Subject: Folding camera drone for our online shop

Hello,

We sell travel and photo gear online and want a folding quadcopter camera drone under our own brand. Our buyers walk, cycle and fly with it, and film themselves and the landscape. We expect to sell 500,000 a year. It is a mid-priced product: cost matters, but returns hurt us more.

Folded by hand, without tools, it must go into a bag pocket of 360 x 210 x 120 mm with its propellers on. Take-off mass must stay under 900 g, the limit of its flight class. One charge should give 0.7 hours of hover. The battery must come out without tools and be allowed in cabin baggage, so at most 100 Wh. The drone should lift at least twice its own weight, to hold its place in gusts.

The camera should film in 4K, with a wide view and a closer one. The picture must stay level while the aircraft banks 45 degrees, and smooth out turns of 20 degrees to either side. The camera must look straight down and 50 degrees up. The drone must see obstacles all round and hold its place over the ground without satellites. At dusk the pilot must be able to tell nose from tail.

It works outdoors from -10 to 40 °C. People switch it on and leave it on the ground while they plan a shot, so it must not overheat with its propellers still. Updates go through a USB Type-C socket.

It travels to the buyer by parcel, ready built, and must survive a 1 m drop in its box. Buyers will break propeller blades, and should be able to change one at home with a small screwdriver. They will also fold it the wrong way; that shouldn't end in a return.

Kind regards

## Design

**What the numbers ask for**

I design for a take-off mass of 720 g. Hover then needs 0.72 x 9.81 / 4 = 1.8 N from each propeller. Three cases size the rest: full thrust, the drone standing switched on in still air at 40 °C, and a hand forcing an arm.

**Propellers and battery**

Hover power falls as propellers grow. Propellers of 180 mm would take 216/180 = 1.2 times the ideal power of 216 mm ones. I choose 216 mm. Front and rear shafts stand 226 mm apart, which leaves 10 mm between the discs, and the rear blades pass the hull by about 4 mm, so there is little room for more.

The pack is a 4S lithium polymer stack of 62 Wh and 236 g. At 80 W, keeping a tenth in reserve, it lasts 62 x 0.9 / 80 = 0.70 h. A 100 Wh pack would add about 145 g and leave little of the mass limit for its larger case.

Each motor is a bought 2207 outrunner of 800 KV, which gives 0.012 N m an ampere. Hover takes about 0.025 N m against 0.045 rated. Thrust grows with speed squared, so 8500 rpm gives 1.8 x (8500/4700)² = 5.9 N. That takes 0.08 N m, or 7 A, within the 0.09 N m peak and the 8 A driver.

**Folding four arms past each other**

The front arms are 129 mm long and the rear ones 107 mm, while their hinges lie only 110 mm apart along the hull. On one level they would collide when folded. I put the front arms high, at 61.5 mm over the ground, and the rear arms low, at 27 mm.

The front arms turn 111 degrees backward on vertical pivots. If the rear arms did the same forward, their hub caps would reach 58 mm, where the front arms' hinge ends have their underside at 55 mm. So each rear hinge lies level, skewed 29 degrees forward. Half a turn takes the arm under and forward along the hull, with its motor hanging down. The rear arms must fold first, or a front arm's leg swings into an open rear arm.

Folded, with the blades trailing in line with the arms, the drone measures about 327 x 186 x 105 mm.

**Hinges that hold without a lock**

Each arm turns on a hollow 8 mm stainless pivot, and its wires run through the 4.8 mm bore. A wave spring of 90 N presses the joint together. With friction of 0.2 on two faces at about 5 mm radius, it holds 2 x 90 x 0.2 x 5 = 180 N mm, which a hand overcomes with 1.4 N at a front motor.

The front propellers turn so that their reaction presses the arms onto the open stops. Rear thrust does the same: 5.9 N on a 92 mm lever is 0.54 N m, or about 60 N at a stop 9 mm from the axis. The rear bearing is split between frame and belly cover, so a screw beside the stop holds the halves shut.

At full thrust the front pivot carries 5.9 x 129 = 760 N mm. Its hollow section of 44 mm³ sees 17 MPa.

**Arms, legs and blades**

A tube that narrows in the middle and is closed at its ends can't be cored in a mould, so each arm is two half shells of PA6-GF30, welded along the seam. The front arm's root is an oval tube of 12 x 12.4 mm with 1.2 mm walls, about 105 mm³, and full thrust puts about 7 MPa in it. One front arm serves both sides; the rear arms need mirrored moulds.

The drone stands on a leg under each front motor and two feet under the tail, so the rear arms take no landing load. Green lenses at the front and clear ones at the rear show which way it points.

The blades swing freely on posts and are flung straight by the spin. Two M2 screws hold a hub and its cap to the motor; with these out, both blades lift off.

**A camera that stays level**

Slung under the belly, the camera would sweep a 49 mm circle and take the folded height past 130 mm. It hangs in a bay at the nose instead. Two gimbal axes would leave turns jerky, so there are three: yaw ±27 degrees, roll ±50, pitch from 90 down to 60 up.

The bought hollow-shaft motors give 0.008 N m. A camera of about 40 g that sits 5 mm off its axis asks for 0.002. The wires cross yaw and roll through the motors' shafts, and pitch through a hollow acetal journal on the idle side.

Four silicone dampers of 1.3 N/mm carry about 75 g. That bounces at √(5200/0.075)/2π = 42 Hz, below the rotors' 78 Hz in hover. The brackets are PPS-GF40, for stiffness in thin sections.

**Heat on the ground**

The video module gives off 3 W and may reach 85 °C. Its 22 mm heat sink has about 2570 mm² between the fins. In still air, at 8 W/m²K, that carries 0.02 W/K, and the board perhaps 0.04. The rise is then 50 K, too much at 40 °C.

A bought 25 mm blower drives air through the fins at roughly 50 W/m²K, which brings the sink's own rise to about 23 K. A duct turns the air out under the left shoulder. The blower hangs from the duct, on posts of the frame, so it doesn't shake the board with the inertial sensor.

**Hull, battery and moulds**

At 500,000 a year the structural plastic parts are injection moulded, with 1.2 mm general walls and 0.6 degrees of draft on most ribs. The hull is PC-ABS, which lets radio through. The frame takes three slides, for its flanks and tail; the covers part at their seams.

The battery case is flame-retardant PC-ABS. It slides out at the tail when two side latches are squeezed. Each barb overlaps the frame by 0.6 mm.

Four 190-degree vision sensors sit at the corners, with half their bores in the frame and half in the top cover. A flow and range sensor looks down through the belly.

**Assembly and service**

The arms are finished on the bench with pivot, motor, lamp and wires. The front arms enter the frame from below and get spring and circlip from above. Then come the gimbal, flight board, duct and top cover. From below follow the battery floor, power board, rear arms and belly cover. Propellers and battery go on last. Four screws from below hold the top cover. The battery floor covers the rear two, so the battery, the belly cover and that floor come off first. The duct then comes off with two screws, to reach the plugs under it.

**Check against the brief**

- Folded size: met with the 62 Wh pack, 327 x 186 x 105 mm.
- Mass under 900 g: met with the 62 Wh pack. The design mass is 720 g; the finished drone may come nearer 750 g, and each Wh more adds 236/62 = 3.8 g of cells. The 88 Wh that hover may need bring it to 849 g before a larger case and hull, so the limit must then be checked again.
- Hover of 0.7 h: missed at 750 g, where 80 x (750/720)^1.5 = 85 W gives 0.66 h; the power is to be tested. It holds at 80 W; a cautious estimate of 94 W gives 0.59 h. Cold will cost more. At 94 W the pack must grow to 88 Wh, its own weight counted: 750 + 26 x 3.8 = 849 g takes 94 x (849/750)^1.5 = 113 W, and 88 x 0.9 / 113 = 0.70 h. The present case fills its bay, so the hull must grow too; whether both stay within 100 Wh, 900 g and the bag pocket has to be worked out from the tested power.
- Battery: met, 62 Wh, out without tools; 88 Wh would still be under 100.
- Lift of twice the weight: 4 x 5.9 / 7.1 = 3.3 by calculation, and 4 x 5.9 / 8.8 = 2.7 at 900 g; to be tested.
- Camera angles: met in level hover, ±50 roll, ±27 yaw, 90 down, 60 up; missed in wind. Straight down is the end of the range, so when wind tilts the nose up, the view can stop short of the vertical. Upward, 60 leaves only 10 degrees for a nose tilted down. The pitch stops must let the camera turn past 90 down and 50 up by the largest such tilts, which have to be worked out along with its room in the bay. Where the largest angles combine, the camera clears the deck's edge by only about 0.7 mm. The dampers' movement and the moulding tolerances come off that, so the edge must be set back by whatever they prove to need.
- 4K, wide and closer view: met by a bought module of 24 and 70 mm equivalent.
- Obstacles and holding place: the sensors' fields overlap all round; to be tested in flight.
- Nose and tail at dusk: lens colours differ; visibility to be tested.
- Heat on the ground: to be tested. I estimate 72 °C at the module with the board carrying part of the heat, 84 °C on worse assumptions. If the blower stops, the module overheats, on the ground too, so the controller must warn the pilot, land if it is flying, and then switch the drone off.
- -10 to 40 °C: to be tested. The motor drivers' margin in a long climb at 40 °C is thin. A driver that cuts out drops the drone, so the controller holds long climbs to the speed that a test at 40 °C allows. The motors' current stays free for gusts, which need the lift of twice the weight.
- USB Type-C: met, for data; the battery charges outside the drone.
- Parcel drop: to be tested with the box, which must support the camera on its soft dampers.
- Blade change: met, two screws.
- Wrong folding: to be tested. A hand gives about 20 N at a front motor, forced against a stop. A stop lug 3.6 mm tall would dent the frame's groove at about 24 N. The lug has room to grow only taller; at 6 mm it has 6/3.6 = 1.7 times the contact face and stands 40 N, twice the hand's force. That puts 40 x 129 / 6.25 = 830 N on the lug, 3 mm above its root. A root of 70 degrees would see roughly 130 MPa in bending, above the 110 or so that moist PA6-GF30 bears, so the root spans 110 degrees and sees about 54. Folded in the wrong order, a front leg meets an open rear arm; what both stand there is to be tested.
- Cost: not costed.

At full thrust a rear arm gives about 1.4 degrees at its hinge, which takes 1 mm from the blades' gap to the hull. That is the price of a split bearing that the finished arm can be laid into. About 3 mm is left, which stays open until a run at full thrust; if the blades come too near, the rear motors must move outward. The bosses of the hinge screws and the duct's tall post are thick and may leave sink marks; if the first mouldings show any, the bosses and the post must be cored out.

The model that follows still lacks the larger pack with the hull to hold it, the longer pitch travel, and the deck's edge set back from the camera. All three hold up its release, because what the brief asks for depends on them. So does the test that sets the climb limit, because people stand below.

design.py (build123d, millimetres) builds the pieces and their assembly, and ends with product, the parts list, where each made piece names the folder of its shop programs. Its other words: bodies: what moves as one, the first standing still; joins: how the copies of a body hold; joints: a tree, each at 0 in the pose drawn; after: joints that move first; holds_by: the pair that keeps a setting, or hand, or load; flexible: thin and springy; stops: copies that meet at the end of a range; order: each copy with the way it comes from, and how far; show: about six seconds of the product at work; comes_out: pulls right out; limbs: a latch, tab or flap that bends as part of its piece; yearly: how many are made in a year; spec: the ratings, loads, sizes and flows of such a product; drives: what moves each axis; balances: it walks, flies, swims or balances; harnesses: wires and cables with their ends, holds and runs, cut to length. Part 1 of 3:

FILE: design.py
"""Folding camera drone: a quadcopter with four folding arms, folding propellers and a three-axis gimbal."""
import math
from functools import cache

from build123d import *


X, Y, Z = Vector(1, 0, 0), Vector(0, 1, 0), Vector(0, 0, 1)
SIDES = (1, -1)  # the nose points to -y, so +x is the aircraft's left
WALL = 1.2
DRAFT = 0.6
LEAN = math.tan(math.radians(DRAFT))
PLAY = 0.2
FAR = 400

# Screws
SCREW_D, SCREW_HOLE, PILOT_D, BOSS_D, WELL_D = 2, 2.4, 1.7, 4.4, 5
SHORT_TAPPING, LONG_TAPPING, MOTOR_SCREW, HUB_SCREW = 6, 8, 5, 8

# Fuselage
BELLY_Z, SPLIT_Z, FLOOR_Z, DECK_Z, ROOF_Z, RIM_Z = 14, 27, 35, 69, 83, 82
RIM_SLOPE = math.tan(math.radians(4))  # the seam under the top cover rises toward the nose
HULL_FRONT, HULL_TAIL, HULL_CORNER = -29, 79, 4
HULL_LOW, HULL_HIGH = 33, 31.6  # half widths
BAY_HALF, BAY_BACK, CHEEK_T = 27.5, -28.5, 2
CHEEK_EDGE = [(-59, 72), (-53.5, 65), (-51, 47), (-46, SPLIT_Z)]
HEAD_WALL = 1.5
RIM_PLAN = [(0, -81), (17, -81), (24, -79), (31, -72), (34, -66), (38, -61), (45, -55), (45, -43), (42.5, -35), (41, -26), (40, -10), (39, 14), (35, 28), (35, 50), (35, 70), (31, 78), (24, 81), (0, 81)]
DECK_PLAN = [(0, -58), (14, -58), (20, -58), (26, -58), (31, -58), (39, -58), (44.7, -54.5), (44.7, -43.5), (38, -39.5), (31, -35), (31, -24), (31, 14), (31, 28), (31, 50), (31, 72), (29, 78), (24, 78.4), (0, 78.4)]
PANEL_PLAN = [(0, -57), (10, -57), (15, -56), (19, -53), (21, -49), (22, -45), (22, -40), (22, -34), (22, -28), (22, -20), (22, -10), (22, 6), (21, 16), (20, 26), (19, 34), (16, 38), (12, 39), (0, 39)]
CROWN = [(0, 0, 0), (0.07, 4.3, 25), (0.27, 8.3, 55), (0.6, 11.3, 78), (1, 12.5, 90)]  # share of the way from rim to top panel, height, slope of the normal
BELLY_ROWS = [(0, 0, 0), (5, 0.8, 18), (10, 3.6, 45), (13, 9, 90)]  # depth, inset, slope of the normal
CHIN_RAKE = 2
POD_R, POD_TAIL = 7.5, 17
PODS = [(26.5, -72.5, -48), (29, 75, 48)]  # x, y and heading of the vision sensors
EYE_D, EYE_REACH = 8.6, 9
PILLAR_X, PILLAR_W = 28.2, 6.4
BELLY_SCREWS = [(s * PILLAR_X, y) for y in (-8, 46) for s in SIDES]
FLOOR_SCREWS = [(s * PILLAR_X, 22) for s in SIDES]
TAIL_SCREWS = [(s * 13, 72.5) for s in SIDES]
COVER_SCREWS = [(s * x, y, z) for x, y, z in ((22, -33.5, ROOF_Z + WALL + 0.5), (11, 63, 77)) for s in SIDES]
ARM_LEAD_HOLE, LINK_HOLE, AIR_WAY_Y = (27.2, -19), (-27.2, 7), 34
LOUVRES = [29, 33, 37, 52, 56]
FEET = [(s * 15, 60) for s in SIDES]
PAD_D, PAD_T = 6, 2
BUTTON_AT, BUTTON_TAB = (0, 41), 20
BUTTON_ROOT = BUTTON_AT[1] + BUTTON_TAB - 2
DOWN_SENSOR_Y, DOWN_EYES = 22, (-8, 0, 8)

# Battery
PACK_HALF, PACK_FRONT, PACK_BACK, PACK_WALL = 24.5, -21, 83, 1
PACK_LOW, PACK_SEAM, PACK_TOP = FLOOR_Z + WALL, 57, DECK_Z - 0.4
LATCH_X, LATCH_T, LATCH_ROOT, LATCH_TIP, LATCH_H, BARB, LATCH_SWING = 26, 1.7, 63, 86, 9, 0.6, 4
WINDOW_HALF = LATCH_X + LATCH_T + 0.3
CELLS_SIZE, CELLS_FRONT = (45, 88, 29), -10
CELLS_Z = PACK_LOW + PACK_WALL + CELLS_SIZE[2] / 2
FLOOR_BACK = 68
PACK_STOP_X, PACK_STOP_L, PACK_STOP_H = 17, 6.4, 24
CONTACT_Z, CONTACT_HALF, CONTACT_XS = 43, 9.5, (-7.5, -4.5, 4.5, 7.5)
LEDGE_HALF, LEDGE_LOW, LEDGE_HIGH, SOCKET_RIB_H, RIB_ROOT = 20, 4, 15, 8, 0.4  # ribs round the battery's board and socket, heights over the tray's underside

# Boards
BOARD_T, LAMP_BOARD_T = 1.2, 0.8
FLIGHT_Z, FLIGHT_OUTLINE = 76, [(24, -24), (24, 54)]
FLIGHT_HOLES = [(s * 20.5, y) for y in (-9, 41) for s in SIDES]
POWER_Z, POWER_OUTLINE = 29.8, [(21, -26), (21, 58), (8, 58), (8, 77.6)]
POWER_HOLES = [(s * 17.5, 27) for s in SIDES] + [(0, -11), (0, 59)]
PACK_BOARD_Y, PACK_BOARD_Z, PACK_OUTLINE = -12.8, 52.2, [(21.5, -14), (21.5, 14)]
LAMP_OUTLINE, LAMP_PEG = [(3.4, -7.5), (3.4, 12)], 4.5
PLUG_Y = -23.2
TAB_X, TAB_SIZE, TAP_Z, TAP_PITCH, TAP_SIZE = 16, (6, 8), 10.5, 5, 2.5
DRIVERS, ARM_PADS_OUT = [(s * 10, y) for y in (-11, 48) for s in SIDES], 8
GIMBAL_SOCKET, EYE_SOCKETS = (0, -17), [(s * x, y) for x, y in ((14.5, -17), (20, 49)) for s in SIDES]
AERIAL_SOCKETS, BLOWER_SOCKET = [(20.5, -2), (20.5, 8)], (-20.3, 28.6)
MODULE_AT, MODULE_SIDE, MODULE_T, PAD_GAP = (5, 3), 22, 2.6, 0.5
SINK_BASE, SINK_H, SINK_FINS, FIN_T = 1.5, 8, 9, 1
USB_W, USB_H = 9.4, 3.6  # round a USB Type-C receptacle

# Cooling: a blower drives air along x through the heat sink's fins and out under the left shoulder
BLOWER_SIDE, BLOWER_T, BLOWER_WALL, BLOWER_CORNER, BLOWER_INLET, BLOWER_OUTLET = 25, 7, 0.7, 10, 15, 18
BLOWER_HOLES, IMPELLER_AT, IMPELLER_D, IMPELLER_HUB, IMPELLER_BLADES = [(s * 10, s * 10) for s in SIDES], (1, 1.2), 18.5, 10, 17
DUCT_T, DUCT_GAP, DUCT_FILLET, DUCT_BEND, DUCT_EAR, DUCT_SKIRT, DUCT_SLOPE = 1, 0.4, 0.5, 1.8, 6.4, 10, (16.6, 28)
DUCT_LOW, DUCT_HIGH = 80, FLIGHT_Z + BOARD_T + MODULE_T + PAD_GAP + SINK_H + DUCT_GAP
BLOWER_AT = Vector(MODULE_AT[0] - (MODULE_SIDE + BLOWER_SIDE) / 2 - DUCT_GAP, MODULE_AT[1] + (BLOWER_SIDE - BLOWER_OUTLET) / 2 - BLOWER_WALL, DUCT_HIGH - BLOWER_T)
DUCT_FRONT, FLUE_FRONT, FLUE_BACK = MODULE_AT[1] - MODULE_SIDE / 2 - DUCT_GAP, -4.4, MODULE_AT[1] + MODULE_SIDE / 2 + DUCT_GAP
DUCT_SCREWS = [(-30.5, -13, DUCT_HIGH), (31, FLUE_BACK + WALL / 2, DUCT_LOW)]
GRILLE_Z, GRILLE_SLOT, GRILLE_PITCH, GRILLE_SLOTS = 75, (8, 2.4), 3.8, 5
AERIAL_NOTCH = 2.4

# Arms
FRONT_PIVOT, FRONT_MOTOR = Vector(37.2, -49, 61.5), Vector(150, -112, 61.5)
REAR_SEAT, REAR_MOTOR = Vector(39.2, 63.8, SPLIT_Z), Vector(138, 114, SPLIT_Z)
REAR_SKEW = -29  # the rear hinge points outward and forward, so half a turn lays the arm along the hull
FRONT_KNUCKLE_R, KNUCKLE_R, KNUCKLE_UP, KNUCKLE_DOWN, KNUCKLE_L, KNUCKLE_MID, KNUCKLE_WALL = 7.4, 8, 7.5, 6.5, 15, 6.5, 3.5
REAR_AXIS = X.rotate(Axis.Z, REAR_SKEW)
REAR_PIVOT = REAR_SEAT + REAR_AXIS * KNUCKLE_MID
FRONT_L, REAR_L = (FRONT_MOTOR - FRONT_PIVOT).length, (REAR_MOTOR - REAR_PIVOT).length
FRONT_HEADING, REAR_HEADING = (math.degrees(math.atan2(v.Y, v.X)) for v in (FRONT_MOTOR - FRONT_PIVOT, REAR_MOTOR - REAR_PIVOT))
FRONT_BEAM = [(6, 6.8, 5.6), (5.5, 6.4, 4.8), (5.1, 6, 4.2), (5, 5.9, 3.9), (6, 6.6, 4.2)]  # half width, height over and under the seam, root to tip
REAR_BEAM = [(6.6, 7.2, 6.6), (6.3, 6.8, 5.6), (5.9, 6.4, 4.8), (5.7, 6.2, 4.2), (6.4, 6.6, 4.2)]
NACELLE_R, NACELLE_UP, NACELLE_DOWN, SEAT_Z, SEAT_T = 14.8, 8, 9, 7.5, 2
FRONT_FOLD, REAR_FOLD = 111, 180
LUG_IN, LUG_OUT, LUG_H, LUG_ARC = 5.3, 7.2, 6, 110
STOP_OUT, STOP_T = 11, 3
PIVOT_D, PIVOT_BORE, PIVOT_HEAD, PIVOT_HEAD_T, BEARING_L = 8, 4.8, 10.5, 1.5, 8
WAVE_H, SHIM_T, CLIP_T, GROOVE_D, GROOVE_W = 1.9, 0.3, 0.8, 7.6, 0.9  # groove for DIN 471 8 x 0.8
WAVE_T, WAVE_TURNS, WAVES = 0.3, 5, 3.5
WAVE_AT = BEARING_L + SHIM_T
CLIP_AT = WAVE_AT + WAVE_H + SHIM_T
RIB_T, WEB_Y, RAMP_HALF, RAMP_DEPTH, RAMP_H = 1.6, 4.9, 6.2, 1.2, 3  # the rear bearing's inner wall
HINGE_SCREW_AT, HINGE_BOSS_W = Vector(-BEARING_L / 2, 7.8), 9  # from the rear hinge's seat, along and behind its axis
HINGE_SCREW = REAR_SEAT + HINGE_SCREW_AT.rotate(Axis.Z, REAR_SKEW)
HINGE_SCREWS = [(s * HINGE_SCREW.X, HINGE_SCREW.Y, SPLIT_Z) for s in SIDES]
PIVOT_END = CLIP_AT + CLIP_T + 1.2
LENS_HALF, LENS_DEPTH = 9, 6.5
LEG_X, LEG_LEAN = 1, 16
LEG_ROWS = [(4, 8.4, 6), (-12, 6.2, 4.9), (-32, 5.1, 4.3), (-56, 4.2, 3.7)]  # along the leg, half length, half width
LEG_DROP = FRONT_PIVOT.Z - NACELLE_DOWN - PAD_T
LEAD_SLOT_X = -10.5
GRIP_W, GRIP_LIP = 2.6, 2.9  # slotted ribs grip an arm's wires at both sides of its hinge
ARM_GRIP, FRONT_GRIP, REAR_GRIP = Vector(-27, 0, 2.5), Vector(30.1, -31, 80), Vector(19, 62, SPLIT_Z)

# Flight motors and propellers
MOTOR_D, MOTOR_H, MOTOR_BASE, MOTOR_FOOT, STATOR_D, STACK_H, MOTOR_PCD, SHAFT_D = 27.9, 19, 25.6, 3.2, 22, 7, 16, 4
PROP_R, PROP_PITCH, BLADE_PIVOT = 108, 119, 8
HUB_T, POST_H, CAP_T, POST_D, HUB_W, ROOT_R, ROOT_T = 1.3, 2.5, 1.2, 5, 11, 4.8, 2.3
BLADE_ROWS = [(1, 7, 1.9, 0), (6, 7.4, 1.9, 0), (13, 12, 1.8, 0), (23, 20, 1.7, 0.5), (36, 23, 1.6, 1), (54, 21, 1.4, 1), (72, 17, 1.3, 0.5), (88, 12.5, 1.2, -1), (96, 9, 1.1, -2.5), (PROP_R - BLADE_PIVOT, 5, 1, -4)]  # x, chord, thickness, sweep
GATE_RELIEF = 0.6  # room for a gate's vestige
BLADE_STEEPEST, BLADE_EDGE, BLADE_LAG, BLADE_LEAD = 22, 0.8, 118, 124
PROP_POSES = [(30, -4), (35, -20), (-19, 6), (-3, 3)]  # heading of each hub, and how far its blades are swung together

# Gimbal
GIMBAL_Z, PITCH_Y, YAW_Y, YOKE_Y = 53, -77, -55, -48
CAMERA_HALF, CAMERA_H, CAMERA_FRONT, CAMERA_BACK, CAMERA_EDGE, BEZEL_T = 20, 41, 14.5, 15, 8.5, 2.8
LENSES = [(9, 12), (-8, 14)]  # height and diameter of the tele and the wide lens
SERVO_D, SERVO_H, SERVO_BORE, SERVO_PILOT, SERVO_PILOT_H, SERVO_HOLES = 18, 7.5, 5, 7, 0.8, 6.4
BRACKET_T, BAND_HALF = 2, 5.5
YOKE_HALF = CAMERA_HALF + 2
PITCH_SEAT = YOKE_HALF - SERVO_H
ROLL_BACK = YOKE_Y + BRACKET_T + SERVO_H
YAW_LOW = 81
PLATE_Z = YAW_LOW + SERVO_H
DAMPERS = [(s * 12.5, YAW_Y + t * 12.5) for t in SIDES for s in SIDES]
DAMPER_NECK, DAMPER_WALL = 3.6, 0.4
PITCH_RANGE, OVERTRAVEL = (-90, 60), 5
PITCH_LUG_IN, PITCH_LUG_OUT, PITCH_LUG_ARC = 5.8, 7.2, 30
ROLL_STOP_X, ROLL_STOP_DROP, ROLL_STOP_D = 15, 2.5, 3
GIMBAL_LEAD_Z = GIMBAL_Z + 14.5


def rim_z(y):
    return RIM_Z - y * RIM_SLOPE


def block(x0=-FAR, x1=FAR, y0=-FAR, y1=FAR, z0=-FAR, z1=FAR):
    return Solid.make_box(abs(x1 - x0), abs(y1 - y0), abs(z1 - z0), Plane((min(x0, x1), min(y0, y1), min(z0, z1))))


def peg(at, d, length, way=Z, draft=DRAFT):
    """A boss or core pin, d across at its root; a negative length runs against way."""
    plane, tip = Plane(at, z_dir=way * math.copysign(1, length)), d / 2 - abs(length) * math.tan(math.radians(draft))
    return Solid.make_cone(d / 2, tip, abs(length), plane) if draft else Solid.make_cylinder(d / 2, abs(length), plane)


def pad(at, length, width, height, corner=0.0, draft=DRAFT, turn=0):
    """A drafted rib, pad or pocket, of that size at its root; a negative height hangs down."""
    less = 2 * abs(height) * math.tan(math.radians(draft))
    with BuildPart() as part:
        for z, cut in ((0, 0), (height, less)):
            with BuildSketch(Plane(Vector(at) + Z * z)):
                if corner:
                    RectangleRounded(length - cut, width - cut, max(corner - cut / 2, 0.2), rotation=turn)
                else:
                    Rectangle(length - cut, width - cut, rotation=turn)
        loft(ruled=True)
    return part.part


def turned(points, arc=360):
    with BuildPart() as part:
        with BuildSketch(Plane.XZ):
            Polygon(*points, align=None)
        revolve(axis=Axis.Z, revolution_arc=arc)
    return part.part


def wire_grip(at, mouth, width, height, turn=0):
    """A rib with a slot round the wires at that place, open upward (mouth 1) or downward."""
    along = Y.rotate(Axis.Z, turn)
    with BuildPart() as rib:
        add(pad(at + Z * mouth * GRIP_LIP, width, 1, -mouth * height, draft=-DRAFT, turn=turn))
        add([peg(at - along, GRIP_W, 2, along, 0), pad(at, GRIP_W + 0.02, 2, mouth * (GRIP_LIP + 1), draft=-DRAFT, turn=turn)], mode=Mode.SUBTRACT)
    return rib.part


def both(*shapes):
    return [*shapes, *(shape.mirror(Plane.YZ) for shape in shapes)]


def symmetric(half):
    return half + [(-x, y) for x, y in half[::-1]]


def curve(poles, degree=2):
    spans = len(poles) - degree
    return Edge.make_bspline(poles, [0] * degree + list(range(spans + 1)) + [spans] * degree, degree)


def blend(first, second, share):
    return [Vector(a) + (Vector(b) - Vector(a)) * share for a, b in zip(first, second)]


def plan(points, z, slope, inset=0.0):
    """A fuselage outline over the control points of its +x half, on a plane that falls toward the tail."""
    points = [Vector(p) for p in points]
    normals = [Y, *(Z.cross(b - a).normalized() for a, b in zip(points, points[1:])), -Y]
    poles = [p + (m + n) * inset / (1 + m.dot(n)) for p, m, n in zip(points, normals, normals[1:])]
    return Wire([curve([(side * p.X, p.Y, z - p.Y * slope) for p in poles[::side]]) for side in SIDES])


# ---------------------------------------------------------------- fuselage

@cache
def crown(inset=0.0):
    """The top cover's skin, or the room that lies inset under it."""
    levels = [(-0.002, -1 - inset, 0), *CROWN[1:]]
    return Solid.make_loft([plan(blend(RIM_PLAN, PANEL_PLAN, share), RIM_Z + h - inset * math.sin(math.radians(a)), RIM_SLOPE, inset * math.cos(math.radians(a))) for share, h, a in levels])


@cache
def head(inset=0.0):
    """The frame's flare from the deck up to the seam, with shoulders and brow."""
    return Solid.make_loft([plan(blend(DECK_PLAN, RIM_PLAN, share), DECK_Z + (RIM_Z + 0.5 - DECK_Z) * rise, RIM_SLOPE * rise, inset) for share, rise in ((0, 0), (0.55, 0.5), (1.02, 1))])


def over_rim(height=0.0):
    return Plane((0, 0, RIM_Z + height), X, (0, RIM_SLOPE, 1)) * block(z0=0)


def hull(rows):
    """A body through rounded rectangles (z, half width, front, back, corner)."""
    with BuildPart() as part:
        for z, half, front, back, corner in rows:
            with BuildSketch(Plane((0, (front + back) / 2, z))):
                RectangleRounded(2 * half, back - front, corner)
        loft()
    return part.part


def battery_bay(more=0.0):
    return hull([(SPLIT_Z - 1, HULL_LOW - WALL + more, BAY_BACK + 1.55 - more, HULL_TAIL - 1.1 + more, HULL_CORNER - WALL + more),
                 (DECK_Z + more, HULL_HIGH - WALL + more, BAY_BACK + 2 - more, HULL_TAIL - 1.55 + more, HULL_CORNER - WALL + more)])


def gimbal_bay(more=0.0, draft=-DRAFT):
    return pad((0, BAY_BACK - 40, ROOF_Z + more), 2 * (BAY_HALF + more), 80 + 2 * more, SPLIT_Z - ROOF_Z - 5, draft=draft)


EYES = [Pos(s * x, y, rim_z(y)) * Rot(0, 0, 90 + s * (heading - 90)) * Rot(0, math.degrees(math.atan(RIM_SLOPE * math.sin(math.radians(heading)))) + 90, 0) for x, y, heading in PODS for s in SIDES]


@cache
def pods(inset=0.0):
    """The four teardrop swellings that house the vision sensors."""
    r = POD_R - inset
    with BuildPart() as drop:
        with BuildSketch(Plane.YZ):
            with BuildLine():
                CenterArc((0, 0), r, 0, -90)
                Bezier((0, -r), (-POD_TAIL / 3, -r), (inset - POD_TAIL, -r / 2), (inset - POD_TAIL, 0))
                Line((inset - POD_TAIL, 0), (r, 0))
            make_face()
        revolve(axis=Axis.Y)
    return both(*(Pos(x, y, rim_z(y) + 0.1) * Rot(0, 0, 180 * (y < 0)) * drop.part for x, y, _ in PODS))


def eye_bores(more=0.0):
    return [eye * peg((0, 0, 0), EYE_D + 0.1 + 2 * more, POD_R + 0.2, draft=0) for eye in EYES]


REAR_HINGE = Pos(REAR_SEAT) * Rot(0, 0, REAR_SKEW)  # x runs out along the hinge from its seat


@cache
def stub(inset=0.0):
    """The fairing that carries a rear hinge; frame and belly cover each have one half."""
    with BuildPart() as part:
        for x, long, high in ((24, 12.8, 11.6), (47, 11.2, 9)):
            with BuildSketch(Plane((x, REAR_SEAT.Y + 1, SPLIT_Z), Z, X)):
                Ellipse(high - inset, long - inset)
        loft()
        for side in SIDES:
            add(REAR_HINGE * Rot(0, side * DRAFT, 0) * block(x0=-1.7 * inset), mode=Mode.SUBTRACT)
    return part.part


def bearing_rib(height):
    """The inner wall of a rear hinge's bearing. Webs carry the spring's push to the outer wall; a ramp squeezes the spring as the pivot is laid in."""
    with BuildPart() as rib:
        add(pad((RIB_T / 2 - BEARING_L, 3, 0), RIB_T, 19.5, height, draft=-DRAFT))
        add([pad((-BEARING_L / 2, y, 0), BEARING_L - RIB_T, WALL, height, draft=-DRAFT) for y in (-WEB_Y, 0)])
        add(pad((-BEARING_L / 2, WEB_Y + (HINGE_BOSS_W - WALL) / 2, 0), BEARING_L - RIB_T, HINGE_BOSS_W, height, draft=-DRAFT))  # boss for the screw that shuts the bearing beside its stop
        with BuildSketch(Plane.XZ.offset(-RAMP_HALF)):
            Polygon((-BEARING_L - PLAY, 0), (RAMP_DEPTH - BEARING_L, 0), (-BEARING_L - PLAY, math.copysign(RAMP_H, height)), align=None)
        extrude(amount=3 * RAMP_HALF, dir=-Y, mode=Mode.SUBTRACT)
    return REAR_HINGE * rib.part


def rear_bore():
    return REAR_HINGE * peg((1, 0, 0), PIVOT_D + PLAY, -BEARING_L - 2, X, 0)


def stop_groove(more=0.0):
    """The groove whose ends stop a front arm, or the hood that lies so much over it."""
    inner, outer, top, spare = LUG_IN - PLAY - more / 2, LUG_OUT + PLAY + 3 * more, LUG_H + PLAY + more, 35 * more
    section = [(inner, 0), (outer + more * top * LEAN, 0), (outer, top), (inner, top)]
    return Pos(FRONT_PIVOT.X, FRONT_PIVOT.Y, DECK_Z) * Rot(0, 0, FRONT_HEADING + 180 - LUG_ARC / 2 - spare) * turned(section, FRONT_FOLD + LUG_ARC + 2 * spare)


def battery_window():
    reach = dict(y0=HULL_TAIL - 2.2, y1=HULL_TAIL + 6)
    return block(-PACK_HALF - 0.3, PACK_HALF + 0.3, z0=PACK_LOW, z1=DECK_Z, **reach) + block(-WINDOW_HALF, WINDOW_HALF, z0=PACK_SEAM - LATCH_H - 0.5, z1=PACK_SEAM + 0.5, **reach)


def pillar(x, y, less=0.0):
    return pad((x + math.copysign(2, x), y, FLOOR_Z + WALL + 3 * less), PILLAR_W + 3.4 - 2 * less, PILLAR_W - 2 * less, DECK_Z - FLOOR_Z, 2.5 - less, -DRAFT)


def deck_holes(more=0.0):
    with BuildPart() as holes:
        with BuildSketch(Plane.XY.offset(DECK_Z)):
            with Locations(ARM_LEAD_HOLE, (-ARM_LEAD_HOLE[0], ARM_LEAD_HOLE[1])):
                SlotOverall(9 + more, 4.4 + more, rotation=90)
            with Locations(LINK_HOLE):
                RectangleRounded(4.4 + more, 17 + more, 1)
            with Locations((0, AIR_WAY_Y)), GridLocations(2 * abs(LINK_HOLE[0]), 0, 2, 1):
                RectangleRounded(4.4 + more, 12 + more, 1)  # air way from the louvres
        extrude(amount=WALL + 0.1)
    return holes.part


def grilles():
    """Slots under the shoulders: the blower's inlet on the right, its outlet on the left."""
    with BuildPart() as slots:
        with BuildSketch(Plane.YZ.offset(PILLAR_X)):
            with Locations(((FLUE_FRONT + FLUE_BACK) / 2, GRILLE_Z)), GridLocations(GRILLE_PITCH, 0, GRILLE_SLOTS, 1):
                SlotOverall(*GRILLE_SLOT, rotation=90)
        extrude(amount=12)
        add(head(HEAD_WALL), mode=Mode.SUBTRACT)
    return both(*slots.solids())


def flue_ribs():
    """They fence the outlet off from the room: one under the flight board's edge, and two that the air duct lies on."""
    edge, post = FLIGHT_OUTLINE[0][0], DUCT_SCREWS[1][0]
    with BuildPart() as ribs:
        add(pad((edge - WALL / 2, (FLUE_FRONT + FLUE_BACK) / 2, DUCT_LOW), WALL, FLUE_BACK - FLUE_FRONT, DECK_Z - DUCT_LOW, draft=-DRAFT))
        for y, end in ((FLUE_FRONT - WALL / 2, post + 8), (FLUE_BACK + WALL / 2, post)):  # an aerial passes between post and wall
            add(pad(((edge - WALL + end) / 2, y, DUCT_LOW), end - edge + WALL, WALL, DECK_Z - DUCT_LOW, draft=-DRAFT))
        add(pad((0, 0, FLIGHT_Z), 2 * (edge + DUCT_GAP), 2 * edge, DUCT_HIGH - FLIGHT_Z, draft=-3), mode=Mode.SUBTRACT)
    return ribs.part


@cache
def make_middle_frame():
    deck_top, roof_top, bearing_top = DECK_Z + WALL, ROOF_Z + WALL, DECK_Z + BEARING_L
    px, py = FRONT_PIVOT.X, FRONT_PIVOT.Y
    with BuildPart() as cheeks:
        with BuildSketch(Plane.YZ):
            with BuildLine():
                Spline(*CHEEK_EDGE)
                Polyline(CHEEK_EDGE[-1], (HULL_FRONT + 3, SPLIT_Z), (HULL_FRONT + 3, CHEEK_EDGE[0][1]), CHEEK_EDGE[0])
            make_face()
        extrude(amount=HULL_LOW, both=True)
        add(pad((0, BAY_BACK, ROOF_Z), 2 * (BAY_HALF + CHEEK_T + 0.2), 100, -ROOF_Z), mode=Mode.INTERSECT)
    with BuildPart() as upper_room:
        add(head(HEAD_WALL))
        add(block(z1=deck_top), mode=Mode.SUBTRACT)
        add(gimbal_bay(WALL), mode=Mode.SUBTRACT)
        add(both(stop_groove(1)), mode=Mode.SUBTRACT)
        add(both(peg((px, py, bearing_top), 13, -BEARING_L, draft=-DRAFT)), mode=Mode.SUBTRACT)  # front bearings
        add(both(wire_grip(FRONT_GRIP, 1, 5, 14)), mode=Mode.SUBTRACT)
        for turn in (0, 90):
            add(both(pad((px, py, bearing_top - 0.6), 26, 1, -BEARING_L, draft=-DRAFT, turn=turn)), mode=Mode.SUBTRACT)
        add(flue_ribs(), mode=Mode.SUBTRACT)
        add([peg(at, BOSS_D, DECK_Z - at[2], draft=-DRAFT) for at in DUCT_SCREWS], mode=Mode.SUBTRACT)  # they carry the air duct
        add(pad((DUCT_SCREWS[0][0] - 4.5, DUCT_SCREWS[0][1], DUCT_LOW), 9, 1, DECK_Z - DUCT_LOW, draft=-DRAFT), mode=Mode.SUBTRACT)  # ties the tall one to the wall
    with BuildPart() as lower_room:
        add(battery_bay())
        add(both(stub(WALL)))
        add(both(bearing_rib(DECK_Z - SPLIT_Z + 1)), mode=Mode.SUBTRACT)
        add([pillar(x, y) for x, y in BELLY_SCREWS + FLOOR_SCREWS], mode=Mode.SUBTRACT)  # they also guide the battery
        add(both(pad((PACK_STOP_X, PACK_FRONT - PACK_STOP_L / 2, DECK_Z), HEAD_WALL, PACK_STOP_L, -PACK_STOP_H)), mode=Mode.SUBTRACT)  # they stop the battery short of its plug's housing
        for x, y in TAIL_SCREWS:
            add(peg((x, y, PACK_LOW), BOSS_D + 0.4, -12) + pad((x, y + 4, PACK_LOW), 2.4, 6, -12), mode=Mode.SUBTRACT)
    with BuildPart() as frame:
        add(hull([(SPLIT_Z - 1, HULL_LOW, HULL_FRONT, HULL_TAIL, HULL_CORNER), (DECK_Z + 3, HULL_HIGH, HULL_FRONT - 0.5, HULL_TAIL, HULL_CORNER)]))
        add(head())
        add(cheeks.part)
        add(gimbal_bay(), mode=Mode.SUBTRACT)
        add(pods())
        add(both(stub()))
        open_stop = Pos(31, REAR_SEAT.Y + 7.8, SPLIT_Z + STOP_T + 1.7) * Rot(0, 90, 0) * pad((0, 0, 0), 3.7, 4, 18)
        open_stop -= [REAR_HINGE * block(x0=STOP_T), REAR_HINGE * block(x0=-0.1) & block(y1=REAR_SEAT.Y + 7.2), block(x0=REAR_SEAT.X + 8)]
        add(both(open_stop, block(32.5, 36.4, REAR_SEAT.Y - 13, REAR_SEAT.Y - 8.5, SPLIT_Z, SPLIT_Z + STOP_T)))  # the rear arm's stops, open and folded
        add([over_rim(), block(z1=SPLIT_Z)], mode=Mode.SUBTRACT)
        add(upper_room.part, mode=Mode.SUBTRACT)
        add(pods(WALL), mode=Mode.SUBTRACT)
        add(eye_bores(), mode=Mode.SUBTRACT)
        add(lower_room.part, mode=Mode.SUBTRACT)
        add(battery_window(), mode=Mode.SUBTRACT)
        add(both(rear_bore(), peg((px, py, DECK_Z - 1), PIVOT_D + PLAY, BEARING_L + 2, draft=0)), mode=Mode.SUBTRACT)
        add(both(stop_groove()), mode=Mode.SUBTRACT)
        for x, y in BELLY_SCREWS + FLOOR_SCREWS:
            add([peg((x, y, deck_top), 4.2, FLOOR_Z + 9 - deck_top), peg((x, y, PACK_LOW), PILOT_D, 6.5)], mode=Mode.SUBTRACT)
        add([peg((x, y, SPLIT_Z), PILOT_D, 7.5) for x, y in TAIL_SCREWS], mode=Mode.SUBTRACT)
        add([peg(at, PILOT_D, 5.5) for at in HINGE_SCREWS], mode=Mode.SUBTRACT)
        for x, y in FLIGHT_HOLES:
            add(peg((x, y, FLIGHT_Z), BOSS_D, deck_top - FLIGHT_Z, draft=-DRAFT))
            add(peg((x, y, FLIGHT_Z), PILOT_D, -5.6), mode=Mode.SUBTRACT)
        for x, y, z in COVER_SCREWS:
            foot = roof_top if y < BAY_BACK else deck_top
            add(peg((x, y, z + 1), WELL_D + 2.2, foot - z - 1, draft=-1))
            add([peg((x, y, z), BOSS_D + PLAY, 1, draft=-12), peg((x, y, z), SCREW_HOLE, -WALL, draft=0)], mode=Mode.SUBTRACT)  # sockets locate the cover's bosses
            add(peg((x, y, z - WALL), WELL_D, foot - z, draft=-1), mode=Mode.SUBTRACT)
        with BuildSketch(Plane.XY.offset(ROOF_Z)):
            with Locations((0, YAW_Y)):
                Circle(SERVO_D / 2 + 2)
            with Locations(*DAMPERS):
                Circle(DAMPER_NECK / 2)
            with Locations((0, BAY_BACK - 5.5)), GridLocations(4.5, 0, 7, 1):
                SlotOverall(6, 2, rotation=90)  # air inlet
        extrude(amount=WALL, mode=Mode.SUBTRACT)
        add(deck_holes(), mode=Mode.SUBTRACT)
        add(grilles(), mode=Mode.SUBTRACT)
        add(peg(DUCT_SCREWS[0], BOSS_D, DUCT_LOW - DUCT_HIGH, draft=-DRAFT))  # the tall post rises past the seam
        add([peg(at, PILOT_D, -6.5) for at in DUCT_SCREWS], mode=Mode.SUBTRACT)
        with BuildSketch(Plane.YZ.offset(HULL_HIGH - 2), Plane.YZ.offset(-HULL_HIGH - 2)):
            with Locations(*((y, 58) for y in LOUVRES)):
                SlotOverall(14, 2, rotation=90)  # louvres of the battery bay
        extrude(amount=4, mode=Mode.SUBTRACT)
        add(usb_opening(), mode=Mode.SUBTRACT)
    return frame.part


def usb_opening():
    return block(-USB_W / 2, USB_W / 2, HULL_TAIL - 3, HULL_TAIL + 1, POWER_Z - BOARD_T + PLAY - USB_H, POWER_Z - BOARD_T + PLAY)


@cache
def make_top_cover():
    with BuildPart() as room:
        add(crown(WALL))
        add([peg(at, BOSS_D, 20, draft=-DRAFT) for at in COVER_SCREWS], mode=Mode.SUBTRACT)
    with BuildPart() as cover:
        add(crown())
        add(pods())
        add(over_rim(), mode=Mode.INTERSECT)
        add(room.part, mode=Mode.SUBTRACT)
        add(pods(WALL), mode=Mode.SUBTRACT)
        add(eye_bores(), mode=Mode.SUBTRACT)
        add([peg(at, BOSS_D, 3, draft=-DRAFT) for at in COVER_SCREWS])
        add([peg(at, PILOT_D, 8) for at in COVER_SCREWS], mode=Mode.SUBTRACT)
    return cover.part


@cache
def belly(inset=0.0):
    rows = []
    for depth, step, a in [(-1 - inset, 0, 0), *BELLY_ROWS[1:]]:
        side = inset * math.cos(math.radians(a))
        rows.append((SPLIT_Z - depth + inset * math.sin(math.radians(a)), HULL_LOW - step - side, BAY_BACK + CHIN_RAKE * step + side, HULL_TAIL - step / 3 - side, HULL_CORNER + step / 2 - side))
    return hull(rows)


WELLS = [(x, y, FLOOR_Z) for x, y in BELLY_SCREWS] + [(x, y, SPLIT_Z) for x, y in TAIL_SCREWS]


def well(at, less=0.0):
    """The hollow tower that a belly screw sits in."""
    return peg(Vector(at) - Z * less * WALL, PILLAR_W - 2 * less, BELLY_Z - at[2] - 1, draft=-DRAFT)


def foot(at, inset=0.0):
    return pad((*at, PAD_T + inset), 8 - 2 * inset, 10 - 2 * inset, BELLY_Z - PAD_T + 0.5, 3.8 - inset, -7)


@cache
def make_belly_cover():
    bx, by = BUTTON_AT
    with BuildPart() as room:
        add(belly(WALL))
        add(both(stub(WALL)))
        add(both(bearing_rib(BELLY_Z - SPLIT_Z)), mode=Mode.SUBTRACT)
        add([well(at) for at in WELLS], mode=Mode.SUBTRACT)
    with BuildPart() as cover:
        add(belly())
        add(both(stub()))
        add([foot(at) for at in FEET])
        add(block(z0=SPLIT_Z), mode=Mode.SUBTRACT)
        add(room.part, mode=Mode.SUBTRACT)
        add([well(at) & block(z0=SPLIT_Z) for at in WELLS if at[2] > SPLIT_Z])
        add([foot(at, WALL) for at in FEET], mode=Mode.SUBTRACT)
        add([well(at, 1) for at in WELLS + HINGE_SCREWS], mode=Mode.SUBTRACT)
        add([peg(at, SCREW_HOLE, -WALL, draft=0) for at in WELLS + HINGE_SCREWS], mode=Mode.SUBTRACT)
        add([*both(rear_bore()), usb_opening(), block(-4, 4, y1=BAY_BACK + 2, z0=SPLIT_Z - GATE_RELIEF)], mode=Mode.SUBTRACT)
        with BuildSketch(Plane.XY.offset(BELLY_Z)):
            with Locations((bx, by + BUTTON_TAB / 2 - 1)):  # the power button is a springy tab
                RectangleRounded(11, BUTTON_TAB + 8, 2)
                RectangleRounded(9, BUTTON_TAB + 6, 1, mode=Mode.SUBTRACT)
            with Locations((bx, BUTTON_ROOT + 5)):
                Rectangle(12, 10, mode=Mode.SUBTRACT)
            with Locations(*((x, DOWN_SENSOR_Y) for x in DOWN_EYES)):
                Circle(3.1)
            with Locations((0, 3)), GridLocations(4.5, 0, 9, 1):
                SlotOverall(18, 2, rotation=90)
            with Locations((-14, 40), (14, 40)), GridLocations(4.5, 0, 3, 1):
                SlotOverall(16, 2, rotation=90)
        extrude(amount=WALL, mode=Mode.SUBTRACT)
        add(peg((bx, by, BELLY_Z + WALL), 2.4, POWER_Z - BOARD_T - 5.3 - BELLY_Z - WALL))
    return cover.part


@cache
def make_battery_floor():
    with BuildPart() as floor:
        with BuildSketch(Plane.XY.offset(FLOOR_Z)):
            with Locations((0, (PACK_FRONT + 1 + FLOOR_BACK) / 2)):
                RectangleRounded(45, FLOOR_BACK - PACK_FRONT - 1, 3)
            with Locations(*((0, y) for x, y in BELLY_SCREWS + FLOOR_SCREWS if x > 0)):
                RectangleRounded(2 * PILLAR_X + 6, 8, 2)
            with Locations((0, PACK_FRONT)):
                RectangleRounded(21, 13, 2, mode=Mode.SUBTRACT)  # passes the battery plug
            with Locations(*BELLY_SCREWS, *FLOOR_SCREWS):
                Circle(SCREW_HOLE / 2, mode=Mode.SUBTRACT)
        extrude(amount=WALL)
        add(both(wire_grip(REAR_GRIP, -1, 6, FLOOR_Z - REAR_GRIP.Z + GRIP_LIP + PLAY)))
        for x, y in POWER_HOLES:
            add(peg((x, y, POWER_Z), BOSS_D, FLOOR_Z - POWER_Z, draft=-DRAFT))
            add(peg((x, y, POWER_Z), PILOT_D, 5.4), mode=Mode.SUBTRACT)
    return floor.part


# ---------------------------------------------------------------- battery

def pack(to, inset=0.0):
    """The battery case from its seam to that height."""
    way = math.copysign(1, to - PACK_SEAM)
    with BuildPart() as part:
        with BuildSketch(Plane((0, (PACK_FRONT + PACK_BACK) / 2, PACK_SEAM))):
            RectangleRounded(2 * (PACK_HALF - inset), PACK_BACK - PACK_FRONT - 2 * inset, 3.5 - inset)
        extrude(amount=to - PACK_SEAM - way * inset, taper=DRAFT)
        fillet(part.edges().group_by(Axis.Z)[-1 if way > 0 else 0], 1.5 - inset)
    return part.part


BARB_Y = HULL_TAIL - 1.65


@cache
def make_battery_tray():
    out = LATCH_X + LATCH_T
    with BuildPart() as latch:
        with BuildSketch(Plane.XY.offset(PACK_SEAM)):
            Polygon((PACK_HALF - 0.7, LATCH_ROOT - 5), (out, LATCH_ROOT - 1), (out, BARB_Y - 4.5), (WINDOW_HALF + BARB, BARB_Y - 0.8), (WINDOW_HALF + BARB, BARB_Y), (out, BARB_Y),
                    (out, HULL_TAIL + 1), (out + 0.8, HULL_TAIL + 2), (out + 0.8, LATCH_TIP), (LATCH_X, LATCH_TIP), (LATCH_X, LATCH_ROOT + 0.5), (PACK_HALF - 0.7, LATCH_ROOT - 1), align=None)
        extrude(amount=-LATCH_H, taper=DRAFT)
    ledge_y, board_front = PACK_BOARD_Y + (PLAY + WALL) / 2, PACK_BOARD_Y - BOARD_T - PLAY / 2
    ribs = both(pad((CONTACT_HALF + (PLAY + WALL) / 2, (PACK_FRONT + board_front) / 2, PACK_LOW), WALL, board_front - PACK_FRONT, SOCKET_RIB_H))  # they centre the socket, and take the plug's pull
    with BuildPart() as ledge:  # behind the board's lower and side edges: it takes the plug's push off the cells' tabs
        add(pad((0, ledge_y, PACK_LOW), 2 * PACK_HALF, WALL, LEDGE_HIGH))
        add(pad((0, ledge_y, PACK_LOW + LEDGE_LOW), 2 * LEDGE_HALF, 2 * WALL, LEDGE_HIGH, draft=-DRAFT), mode=Mode.SUBTRACT)
    with BuildPart() as room:
        add(pack(PACK_LOW, PACK_WALL))
        add([ledge.part, *ribs], mode=Mode.SUBTRACT)
        fillet(room.edges(Select.NEW), RIB_ROOT)
    with BuildPart() as tray:
        add(pack(PACK_LOW))
        add(both(latch.part))
        add(room.part, mode=Mode.SUBTRACT)
        add(block(-9, 9, PACK_FRONT - 1, PACK_FRONT + 2, CONTACT_Z - 3, CONTACT_Z + 3), mode=Mode.SUBTRACT)
    return tray.part


@cache
def make_battery_lid():
    with BuildPart() as lid:
        add(pack(PACK_TOP))
        add(pack(PACK_TOP, PACK_WALL), mode=Mode.SUBTRACT)
        for y, way in ((PACK_FRONT, 1), (PACK_BACK, -1)):  # ribs run on as tongues that locate the lid in the tray
            add(both(pad((17, y + way * 1.6, PACK_TOP - 0.5), 1.2, 2.2, PACK_SEAM - PACK_TOP + 0.5)))
            add(both(pad((17, y + way * 1.85, PACK_SEAM), 0.95, 1.45, -1.5)))
    return lid.part


def make_cell_stack():
    with BuildPart() as stack:
        with BuildSketch(Plane.XZ):
            RectangleRounded(CELLS_SIZE[0], CELLS_SIZE[2], 2)
        extrude(amount=-CELLS_SIZE[1])
        with BuildSketch(Plane.XZ):
            with Locations((-TAB_X, 0), (TAB_X, 0)):
                Rectangle(*TAB_SIZE)  # power tabs, folded
            with Locations((0, TAP_Z)), GridLocations(TAP_PITCH, 0, 4, 1):
                Rectangle(TAP_SIZE, TAP_SIZE)  # three taps and the thermistor
        extrude(amount=CELLS_FRONT - PACK_BOARD_Y)
    return stack.part


def blades():
    return [block(x - 0.3, x + 0.3, PLUG_Y, PACK_FRONT + 6, CONTACT_Z - 2, CONTACT_Z + 2) for x in CONTACT_XS]


def make_battery_plug():
    with BuildPart() as plug:
        add(block(-CONTACT_HALF, CONTACT_HALF, PLUG_Y - 2, PLUG_Y + 2, POWER_Z, CONTACT_Z + 3.5))
        add(blades())
    return plug.part


def make_battery_socket():
    with BuildPart() as socket:
        add(block(-CONTACT_HALF, CONTACT_HALF, PACK_FRONT + 1.4, PACK_BOARD_Y - BOARD_T, CONTACT_Z - 3.5, CONTACT_Z + 3.5))
        add(blades(), mode=Mode.SUBTRACT)
    return socket.part


# ---------------------------------------------------------------- arms

def beam(rows, length, side, inset):
    """The half of an arm's beam over (side 1) or under its seam."""
    sections = []
    for k, (half, up, down) in enumerate(rows):
        x, w, h, past = (length - 9 + inset) * k / (len(rows) - 1), half - inset, side * ((up if side > 0 else down) - inset), -side * (0.5 + inset)
        poles = [(x, w, past), (x, 0.96 * w, 0.7 * h), (x, 0.6 * w, h), (x, -0.6 * w, h), (x, -0.96 * w, 0.7 * h), (x, -w, past)]
        sections.append(Wire([curve(poles), Edge.make_line(poles[-1], poles[0])]))
    return Solid.make_loft(sections)


def cup(radius, depth, draft, edge, side, inset, floor=WALL):
    """A round end of an arm, over or under its seam."""
    r, h, past, slope = radius - inset, depth - inset * floor / WALL, 2 + inset, math.tan(math.radians(draft))
    with BuildPart() as part:
        with BuildSketch(Plane.YZ) as section:
            Polygon(*[(0, -side * past), (r + past * slope, -side * past), (r - h * slope, side * h), (0, side * h)][::side], align=None)
            fillet(section.vertices().sort_by_distance((r, side * h, 0))[0], max(edge - inset, 0.5))
        revolve(axis=Axis.Z)
    return part.part


def nacelle(side, inset):
    return cup(NACELLE_R, NACELLE_UP, 2, 1, 1, inset, NACELLE_UP - SEAT_Z + SEAT_T) if side > 0 else cup(NACELLE_R, NACELLE_DOWN, 8, 4, -1, inset)


REAR_KNUCKLE = Rot(0, 0, REAR_SKEW - REAR_HEADING) * Pos(-KNUCKLE_MID, 0, 0) * Rot(0, 90, 0)  # z runs out along the hinge from its seat


@cache
def arm_skin(front, side, inset=0.0):
    length = FRONT_L if front else REAR_L
    with BuildPart() as part:
        if front:
            add(cup(FRONT_KNUCKLE_R, KNUCKLE_UP, 1, 0.5, 1, inset) if side > 0 else cup(FRONT_KNUCKLE_R, KNUCKLE_DOWN, 2, 2, -1, inset))
        else:
            barrel = peg((0, 0, inset), 2 * (KNUCKLE_R - inset), KNUCKLE_L - 2 * inset, draft=0)
            add(REAR_KNUCKLE * barrel.fillet(4.5 - inset, barrel.edges().group_by(Axis.Z)[-1]))
        add(beam(FRONT_BEAM if front else REAR_BEAM, length, side, inset))
        add(Pos(length, 0, 0) * nacelle(side, inset))
    return part.part


MOTOR_HOLES = [X.rotate(Axis.Z, 45 + 90 * k) * MOTOR_PCD / 2 for k in range(4)]


def arm_half(front, side):
    """An arm (side 1) or its cover, from the hinge along x, with the seam at z = 0."""
    length = FRONT_L if front else REAR_L
    with BuildPart() as room:
        add(arm_skin(front, side, WALL))
        if not front:  # two walls shut the pivot's head in
            seat = REAR_KNUCKLE * Rot(0, -90, 0)
            add([seat * pad((x + t / 2, 0, 0), t, 2 * KNUCKLE_R - 1, side * KNUCKLE_R, draft=-DRAFT) for x, t in ((-0.02, KNUCKLE_WALL), (KNUCKLE_WALL + PIVOT_HEAD_T + 0.05, 1))], mode=Mode.SUBTRACT)
        elif side > 0:
            add(peg((0, 0, KNUCKLE_UP), 2 * FRONT_KNUCKLE_R - 1, -KNUCKLE_WALL), mode=Mode.SUBTRACT)
        if side > 0:
            add(wire_grip(ARM_GRIP + X * length, -1, 12, 7, 90), mode=Mode.SUBTRACT)
        else:
            add([pad((length, s * (NACELLE_R - 1.7), 0), 1, 2.6, -NACELLE_DOWN, draft=-DRAFT) for s in SIDES], mode=Mode.SUBTRACT)
    with BuildPart() as half:
        add(arm_skin(front, side))
        add(block(z0=0, z1=-side * FAR), mode=Mode.SUBTRACT)
        add(room.part, mode=Mode.SUBTRACT)
        if not front:
            add(REAR_KNUCKLE * peg((0, 0, -1), PIVOT_D, KNUCKLE_WALL + PIVOT_HEAD_T + 2.1, draft=0), mode=Mode.SUBTRACT)
        if side > 0:
            add(peg((length, 0, SEAT_Z), MOTOR_BASE + PLAY, 1, draft=-20), mode=Mode.SUBTRACT)  # locates the motor
            with BuildSketch(Plane((length, 0, SEAT_Z))):
                with Locations(*MOTOR_HOLES):
                    Circle(SCREW_HOLE / 2)
                with Locations((LEAD_SLOT_X, 0)):
                    RectangleRounded(3.4, 6, 1.2)
            extrude(amount=-SEAT_T, mode=Mode.SUBTRACT)
            add([peg((length + x, 0, 0), d, SEAT_Z - SEAT_T, draft=-DRAFT) for x, d in ((0, BOSS_D), (LAMP_PEG, 2.2))])  # carry the lamp board
            add(peg((length + LAMP_PEG, 0, 0), 1.4, -1.2, draft=3))
            add(peg((length, 0, 0), PILOT_D, 6), mode=Mode.SUBTRACT)
        else:
            add([pad((length, s * (NACELLE_R - 2.15), 0), 1, 1.6, 1.5, draft=3) for s in SIDES])  # tongues locate the cover
            add(block(length + 5, FAR, -LENS_HALF, LENS_HALF, -LENS_DEPTH), mode=Mode.SUBTRACT)
    return half.part


@cache
def make_front_arm():
    with BuildPart() as arm:
        add(arm_half(True, 1))
        add(Pos(0, 0, KNUCKLE_UP) * Rot(0, 0, 180 - LUG_ARC / 2) * turned([(LUG_IN, -1), (LUG_OUT, -1), (LUG_OUT, LUG_H), (LUG_IN, LUG_H)], LUG_ARC))  # stop lug
        add(peg((0, 0, KNUCKLE_UP), PIVOT_D - 0.08, -KNUCKLE_WALL, draft=0), mode=Mode.SUBTRACT)
    return arm.part


LEG_PLACE = Pos(FRONT_L + LEG_X, 0, -NACELLE_DOWN) * Rot(0, LEG_LEAN, 0)


@cache
def make_front_arm_cover():
    with BuildPart() as cover:
        add(arm_half(True, -1))
        for drop, long, wide in ((0, 6.5, 4.3), (1.5, 5.6, 4.1)):  # spigot for the leg
            with BuildSketch(Plane((FRONT_L + LEG_X, 0, -NACELLE_DOWN - drop))):
                Ellipse(long, wide)
        loft()
    return cover.part


@cache
def make_rear_arm_left():
    with BuildPart() as arm:
        add(arm_half(False, 1))
        add(REAR_KNUCKLE * block(0, -STOP_T, KNUCKLE_R - 1.5, STOP_OUT, PLAY, STOP_T + PLAY))  # stop lug
    return arm.part


def make_rear_arm_right():
    return mirror(make_rear_arm_left(), Plane.XZ)


@cache
def make_rear_arm_cover_left():
    return arm_half(False, -1)


def make_rear_arm_cover_right():
    return mirror(make_rear_arm_cover_left(), Plane.XZ)


def leg_skin(inset=0.0):
    with BuildPart() as part:
        for z, long, wide in LEG_ROWS:
            with BuildSketch(Plane.XY.offset(z)):
                Ellipse(long - inset, wide - inset)
        loft()
        add(Rot(0, -LEG_LEAN, 0) * block(z1=1.5 * inset - LEG_DROP), mode=Mode.SUBTRACT)
    return part.part


@cache
def make_landing_leg():
    with BuildPart() as leg:
        add(leg_skin())
        add(Rot(0, -LEG_LEAN, 0) * block(z0=0), mode=Mode.SUBTRACT)
        add(leg_skin(WALL), mode=Mode.SUBTRACT)
    return leg.part


@cache
def make_lamp_lens():
    with BuildPart() as lens:
        add(nacelle(-1, -1))
        add(nacelle(-1, WALL), mode=Mode.SUBTRACT)
        add(block(5, FAR, 0.05 - LENS_HALF, LENS_HALF - 0.05, -LENS_DEPTH, 0), mode=Mode.INTERSECT)
    return lens.part


@cache
def make_arm_pivot():
    """A hollow hinge pin that the arm's wires pass; z = 0 is the face between arm and frame."""
    r, bore, under, top = PIVOT_D / 2, PIVOT_BORE / 2, -KNUCKLE_WALL - PIVOT_HEAD_T, CLIP_AT + CLIP_T
    with BuildPart() as pivot:
        add(turned([(bore + 0.4, under), (PIVOT_HEAD / 2, under), (PIVOT_HEAD / 2, -KNUCKLE_WALL), (r, -KNUCKLE_WALL), (r, PIVOT_END - 0.4), (r - 0.4, PIVOT_END), (bore + 0.4, PIVOT_END), (bore, PIVOT_END - 0.4), (bore, under + 0.4)]))
        add(turned([(GROOVE_D / 2, top - GROOVE_W), (r, top - GROOVE_W), (r, top), (GROOVE_D / 2, top)]), mode=Mode.SUBTRACT)
    return pivot.part

# ---------------------------------------------------------------- propellers

def blade_planes():
    """For each row of the blade, a plane with x along the chord toward the leading edge."""
    planes = []
    for x, _, _, sweep in BLADE_ROWS:
        angle = min(math.degrees(math.atan(PROP_PITCH / (2 * math.pi * (x + BLADE_PIVOT)))), BLADE_STEEPEST, max(1.4 * (x - 6), 0))
        planes.append(Plane((x, sweep, ROOT_T / 2), Y.rotate(Axis.X, angle), X))
    return planes


@cache
def make_propeller_blade_ccw():
    edge, sections = BLADE_EDGE / 2, []
    for plane, (x, chord, thick, _) in zip(blade_planes(), BLADE_ROWS):
        camber = min(max((x - 6) / 17, 0), 1)  # the shank is symmetric, the wing has a flat underside
        nose = chord * (0.5 - 0.1 * camber)
        top = thick / 2 + camber * (thick / 2 - edge - 0.1)
        upper, lower = ([(nose, e), (nose - 0.06 * chord, h), (nose - (0.9 - 0.25 * camber) * chord, h), (nose - chord, e)] for e, h in ((edge, top), (-edge, top - thick)))
        sections.append(plane * Wire([curve(upper), Edge.make_line(upper[-1], lower[-1]), curve(lower[::-1]), Edge.make_line(lower[0], upper[0])]))
    with BuildPart() as blade:
        add(Solid.make_loft(sections))
        Cylinder(ROOT_R, ROOT_T, rotation=(0, 0, 180), align=(Align.CENTER, Align.CENTER, Align.MIN))
        Hole((POST_D + PLAY) / 2)
        add(block(x1=GATE_RELIEF - ROOT_R), mode=Mode.SUBTRACT)
    return blade.part


@cache
def make_propeller_blade_cw():
    return mirror(make_propeller_blade_ccw(), Plane.XZ)


HUB_POSTS = [(s * BLADE_PIVOT, 0) for s in SIDES]


@cache
def make_propeller_hub():
    with BuildPart() as hub:
        with BuildSketch():
            SlotCenterToCenter(2 * BLADE_PIVOT, HUB_W)
            Circle(BLADE_PIVOT + 1)
        extrude(amount=HUB_T)
        with BuildSketch(Plane.XY.offset(HUB_T)):
            with Locations(*HUB_POSTS):
                Circle(POST_D / 2)
            Circle(BLADE_PIVOT - ROOT_R - 0.2)  # a folded blade stops on this boss
        extrude(amount=POST_H)
        Hole(SHAFT_D / 2 + 0.05)
        with Locations(*HUB_POSTS):
            Hole(SCREW_HOLE / 2)
    return hub.part


@cache
def make_hub_cap():
    with BuildPart() as cap:
        with BuildSketch():
            SlotCenterToCenter(2 * BLADE_PIVOT, HUB_W)
        extrude(amount=CAP_T, taper=10)
        add(peg((0, 0, 0), SHAFT_D - 0.1, -1, draft=10))  # pilot in the hub's bore
        with Locations(*HUB_POSTS):
            Hole(SCREW_HOLE / 2)
    return cap.part


@cache
def make_motor_base():
    with BuildPart() as base:
        with BuildSketch():
            Circle(MOTOR_BASE / 2)
            with PolarLocations(MOTOR_BASE / 2, 4):
                Circle(MOTOR_BASE * 0.17, mode=Mode.SUBTRACT)
        extrude(amount=MOTOR_FOOT)
        add(peg((0, 0, 0), STATOR_D * 0.4, MOTOR_H - 4, draft=0))  # bearing tube
        with Locations(*MOTOR_HOLES):
            Hole(SCREW_D / 2)
        Hole(SHAFT_D / 2 + 0.05)
    return base.part


@cache
def make_motor_stator():
    with BuildPart() as stator:
        with Locations((0, 0, MOTOR_H / 2)):
            Cylinder(STATOR_D / 2, STACK_H)
            Cylinder(STATOR_D / 2 - 1, STACK_H + 4)
            Cylinder(STATOR_D * 0.2, MOTOR_H, mode=Mode.SUBTRACT)
            with PolarLocations(STATOR_D * 0.42, 12, 15):
                Box(STATOR_D * 0.3, STATOR_D * 0.04, MOTOR_H, mode=Mode.SUBTRACT)
    return stator.part


@cache
def make_motor_bell():
    r, gap, low = MOTOR_D / 2, STATOR_D / 2 + 0.25, MOTOR_FOOT + 0.5
    with BuildPart() as bell:
        add(turned([(0, 0.5), (SHAFT_D / 2, 0.5), (SHAFT_D / 2, MOTOR_H - 3.2), (gap, MOTOR_H - 3.2), (gap, low), (r, low), (r, MOTOR_H - 2.5), (r - 2.5, MOTOR_H),
                    (SHAFT_D / 2, MOTOR_H), (SHAFT_D / 2, MOTOR_H + 2), (SHAFT_D / 2 - 0.5, MOTOR_H + 2.5), (0, MOTOR_H + 2.5)]))
        with BuildSketch(Plane.XY.offset(MOTOR_H)):
            with Locations(*HUB_POSTS):
                Circle(SCREW_D / 2)
            with Locations(*(Rot(0, 0, a) * Pos(BLADE_PIVOT, 0) for a in (50, 90, 130, 230, 270, 310))):
                RectangleRounded(4.5, 3, 1)  # air windows
        extrude(amount=-3.2, mode=Mode.SUBTRACT)
    return bell.part


# ---------------------------------------------------------------- gimbal

SERVO_SCREWS = [(s * SERVO_HOLES, 0) for s in SIDES]


def servo_holes(place, pilot=True):
    """The holes in a bracket on which a gimbal motor's face lies at place."""
    sizes = [((x, y, 0), SCREW_HOLE) for x, y in SERVO_SCREWS] + [((0, 0, 0), SERVO_PILOT + PLAY)] * pilot
    return [place * peg(at, d, -BRACKET_T - 1, draft=0) for at, d in sizes]


# Each gimbal motor's z runs from its stator's face to its rotor's.
YAW_MOTOR = Plane((0, YAW_Y, PLATE_Z), X, -Z).location
ROLL_MOTOR = Plane((0, ROLL_BACK, GIMBAL_Z), X, -Y).location
PITCH_MOTOR = Plane((YOKE_HALF, PITCH_Y, GIMBAL_Z), Z, -X).location
PITCH_IDLER = Plane((-YOKE_HALF, PITCH_Y, GIMBAL_Z), -Z, X).location
ROTOR_FACE = Pos(0, 0, SERVO_H) * Rot(180, 0, 0)


@cache
def make_gimbal_motor_stator():
    half, bore = (SERVO_H - 0.3) / 2, SERVO_BORE / 2
    with BuildPart() as stator:
        add(turned([(bore, -SERVO_PILOT_H), (SERVO_PILOT / 2, -SERVO_PILOT_H), (SERVO_PILOT / 2, 0), (SERVO_D / 2, 0), (SERVO_D / 2, half), (bore + 1, half), (bore + 1, SERVO_H - 1), (bore, SERVO_H - 1)]))
        with Locations(*SERVO_SCREWS):
            Hole(SCREW_D / 2)
    return stator.part


@cache
def make_gimbal_motor_rotor():
    half, bore, top = (SERVO_H + 0.3) / 2, SERVO_BORE / 2, SERVO_H + SERVO_PILOT_H
    with BuildPart() as rotor:
        add(turned([(bore + 1.03, half), (SERVO_D / 2, half), (SERVO_D / 2, SERVO_H), (SERVO_PILOT / 2, SERVO_H), (SERVO_PILOT / 2, top), (bore, top), (bore, SERVO_H - 0.95), (bore + 1.03, SERVO_H - 0.95)]))
        with Locations(*SERVO_SCREWS):
            Hole(SCREW_D / 2)
    return rotor.part


@cache
def make_damper():
    gap, neck, w = PLATE_Z - ROOF_Z - WALL, DAMPER_NECK / 2, DAMPER_WALL
    hollow = [(1, gap - w), (2.8 - w / 2, gap - w), (3.5 - w, 2 * gap / 3), (3.5 - w, gap / 3), (2.8 - w / 2, w), (1, w)]
    return turned([(1, -WALL - 1), (neck, -WALL - 1), (neck + 0.5, -WALL), (neck, -WALL), (neck, 0), (2.8, 0), (3.5, gap / 3), (3.5, 2 * gap / 3), (2.8, gap),
                   (neck, gap), (neck, gap + BRACKET_T), (neck + 0.5, gap + BRACKET_T), (neck, gap + BRACKET_T + 1), (1, gap + BRACKET_T + 1), *hollow])


@cache
def make_damper_plate():
    with BuildPart() as plate:
        with BuildSketch(Plane((0, YAW_Y, PLATE_Z))):
            Circle(SERVO_D / 2 + 1)
            for turn in (45, -45):
                SlotCenterToCenter(2 * math.sqrt(2) * DAMPERS[0][0], 8, rotation=turn)
        extrude(amount=BRACKET_T)
        with Locations(*((x, y, PLATE_Z) for x, y in DAMPERS)):
            Hole(DAMPER_NECK / 2)
        add(servo_holes(YAW_MOTOR), mode=Mode.SUBTRACT)
    return plate.part
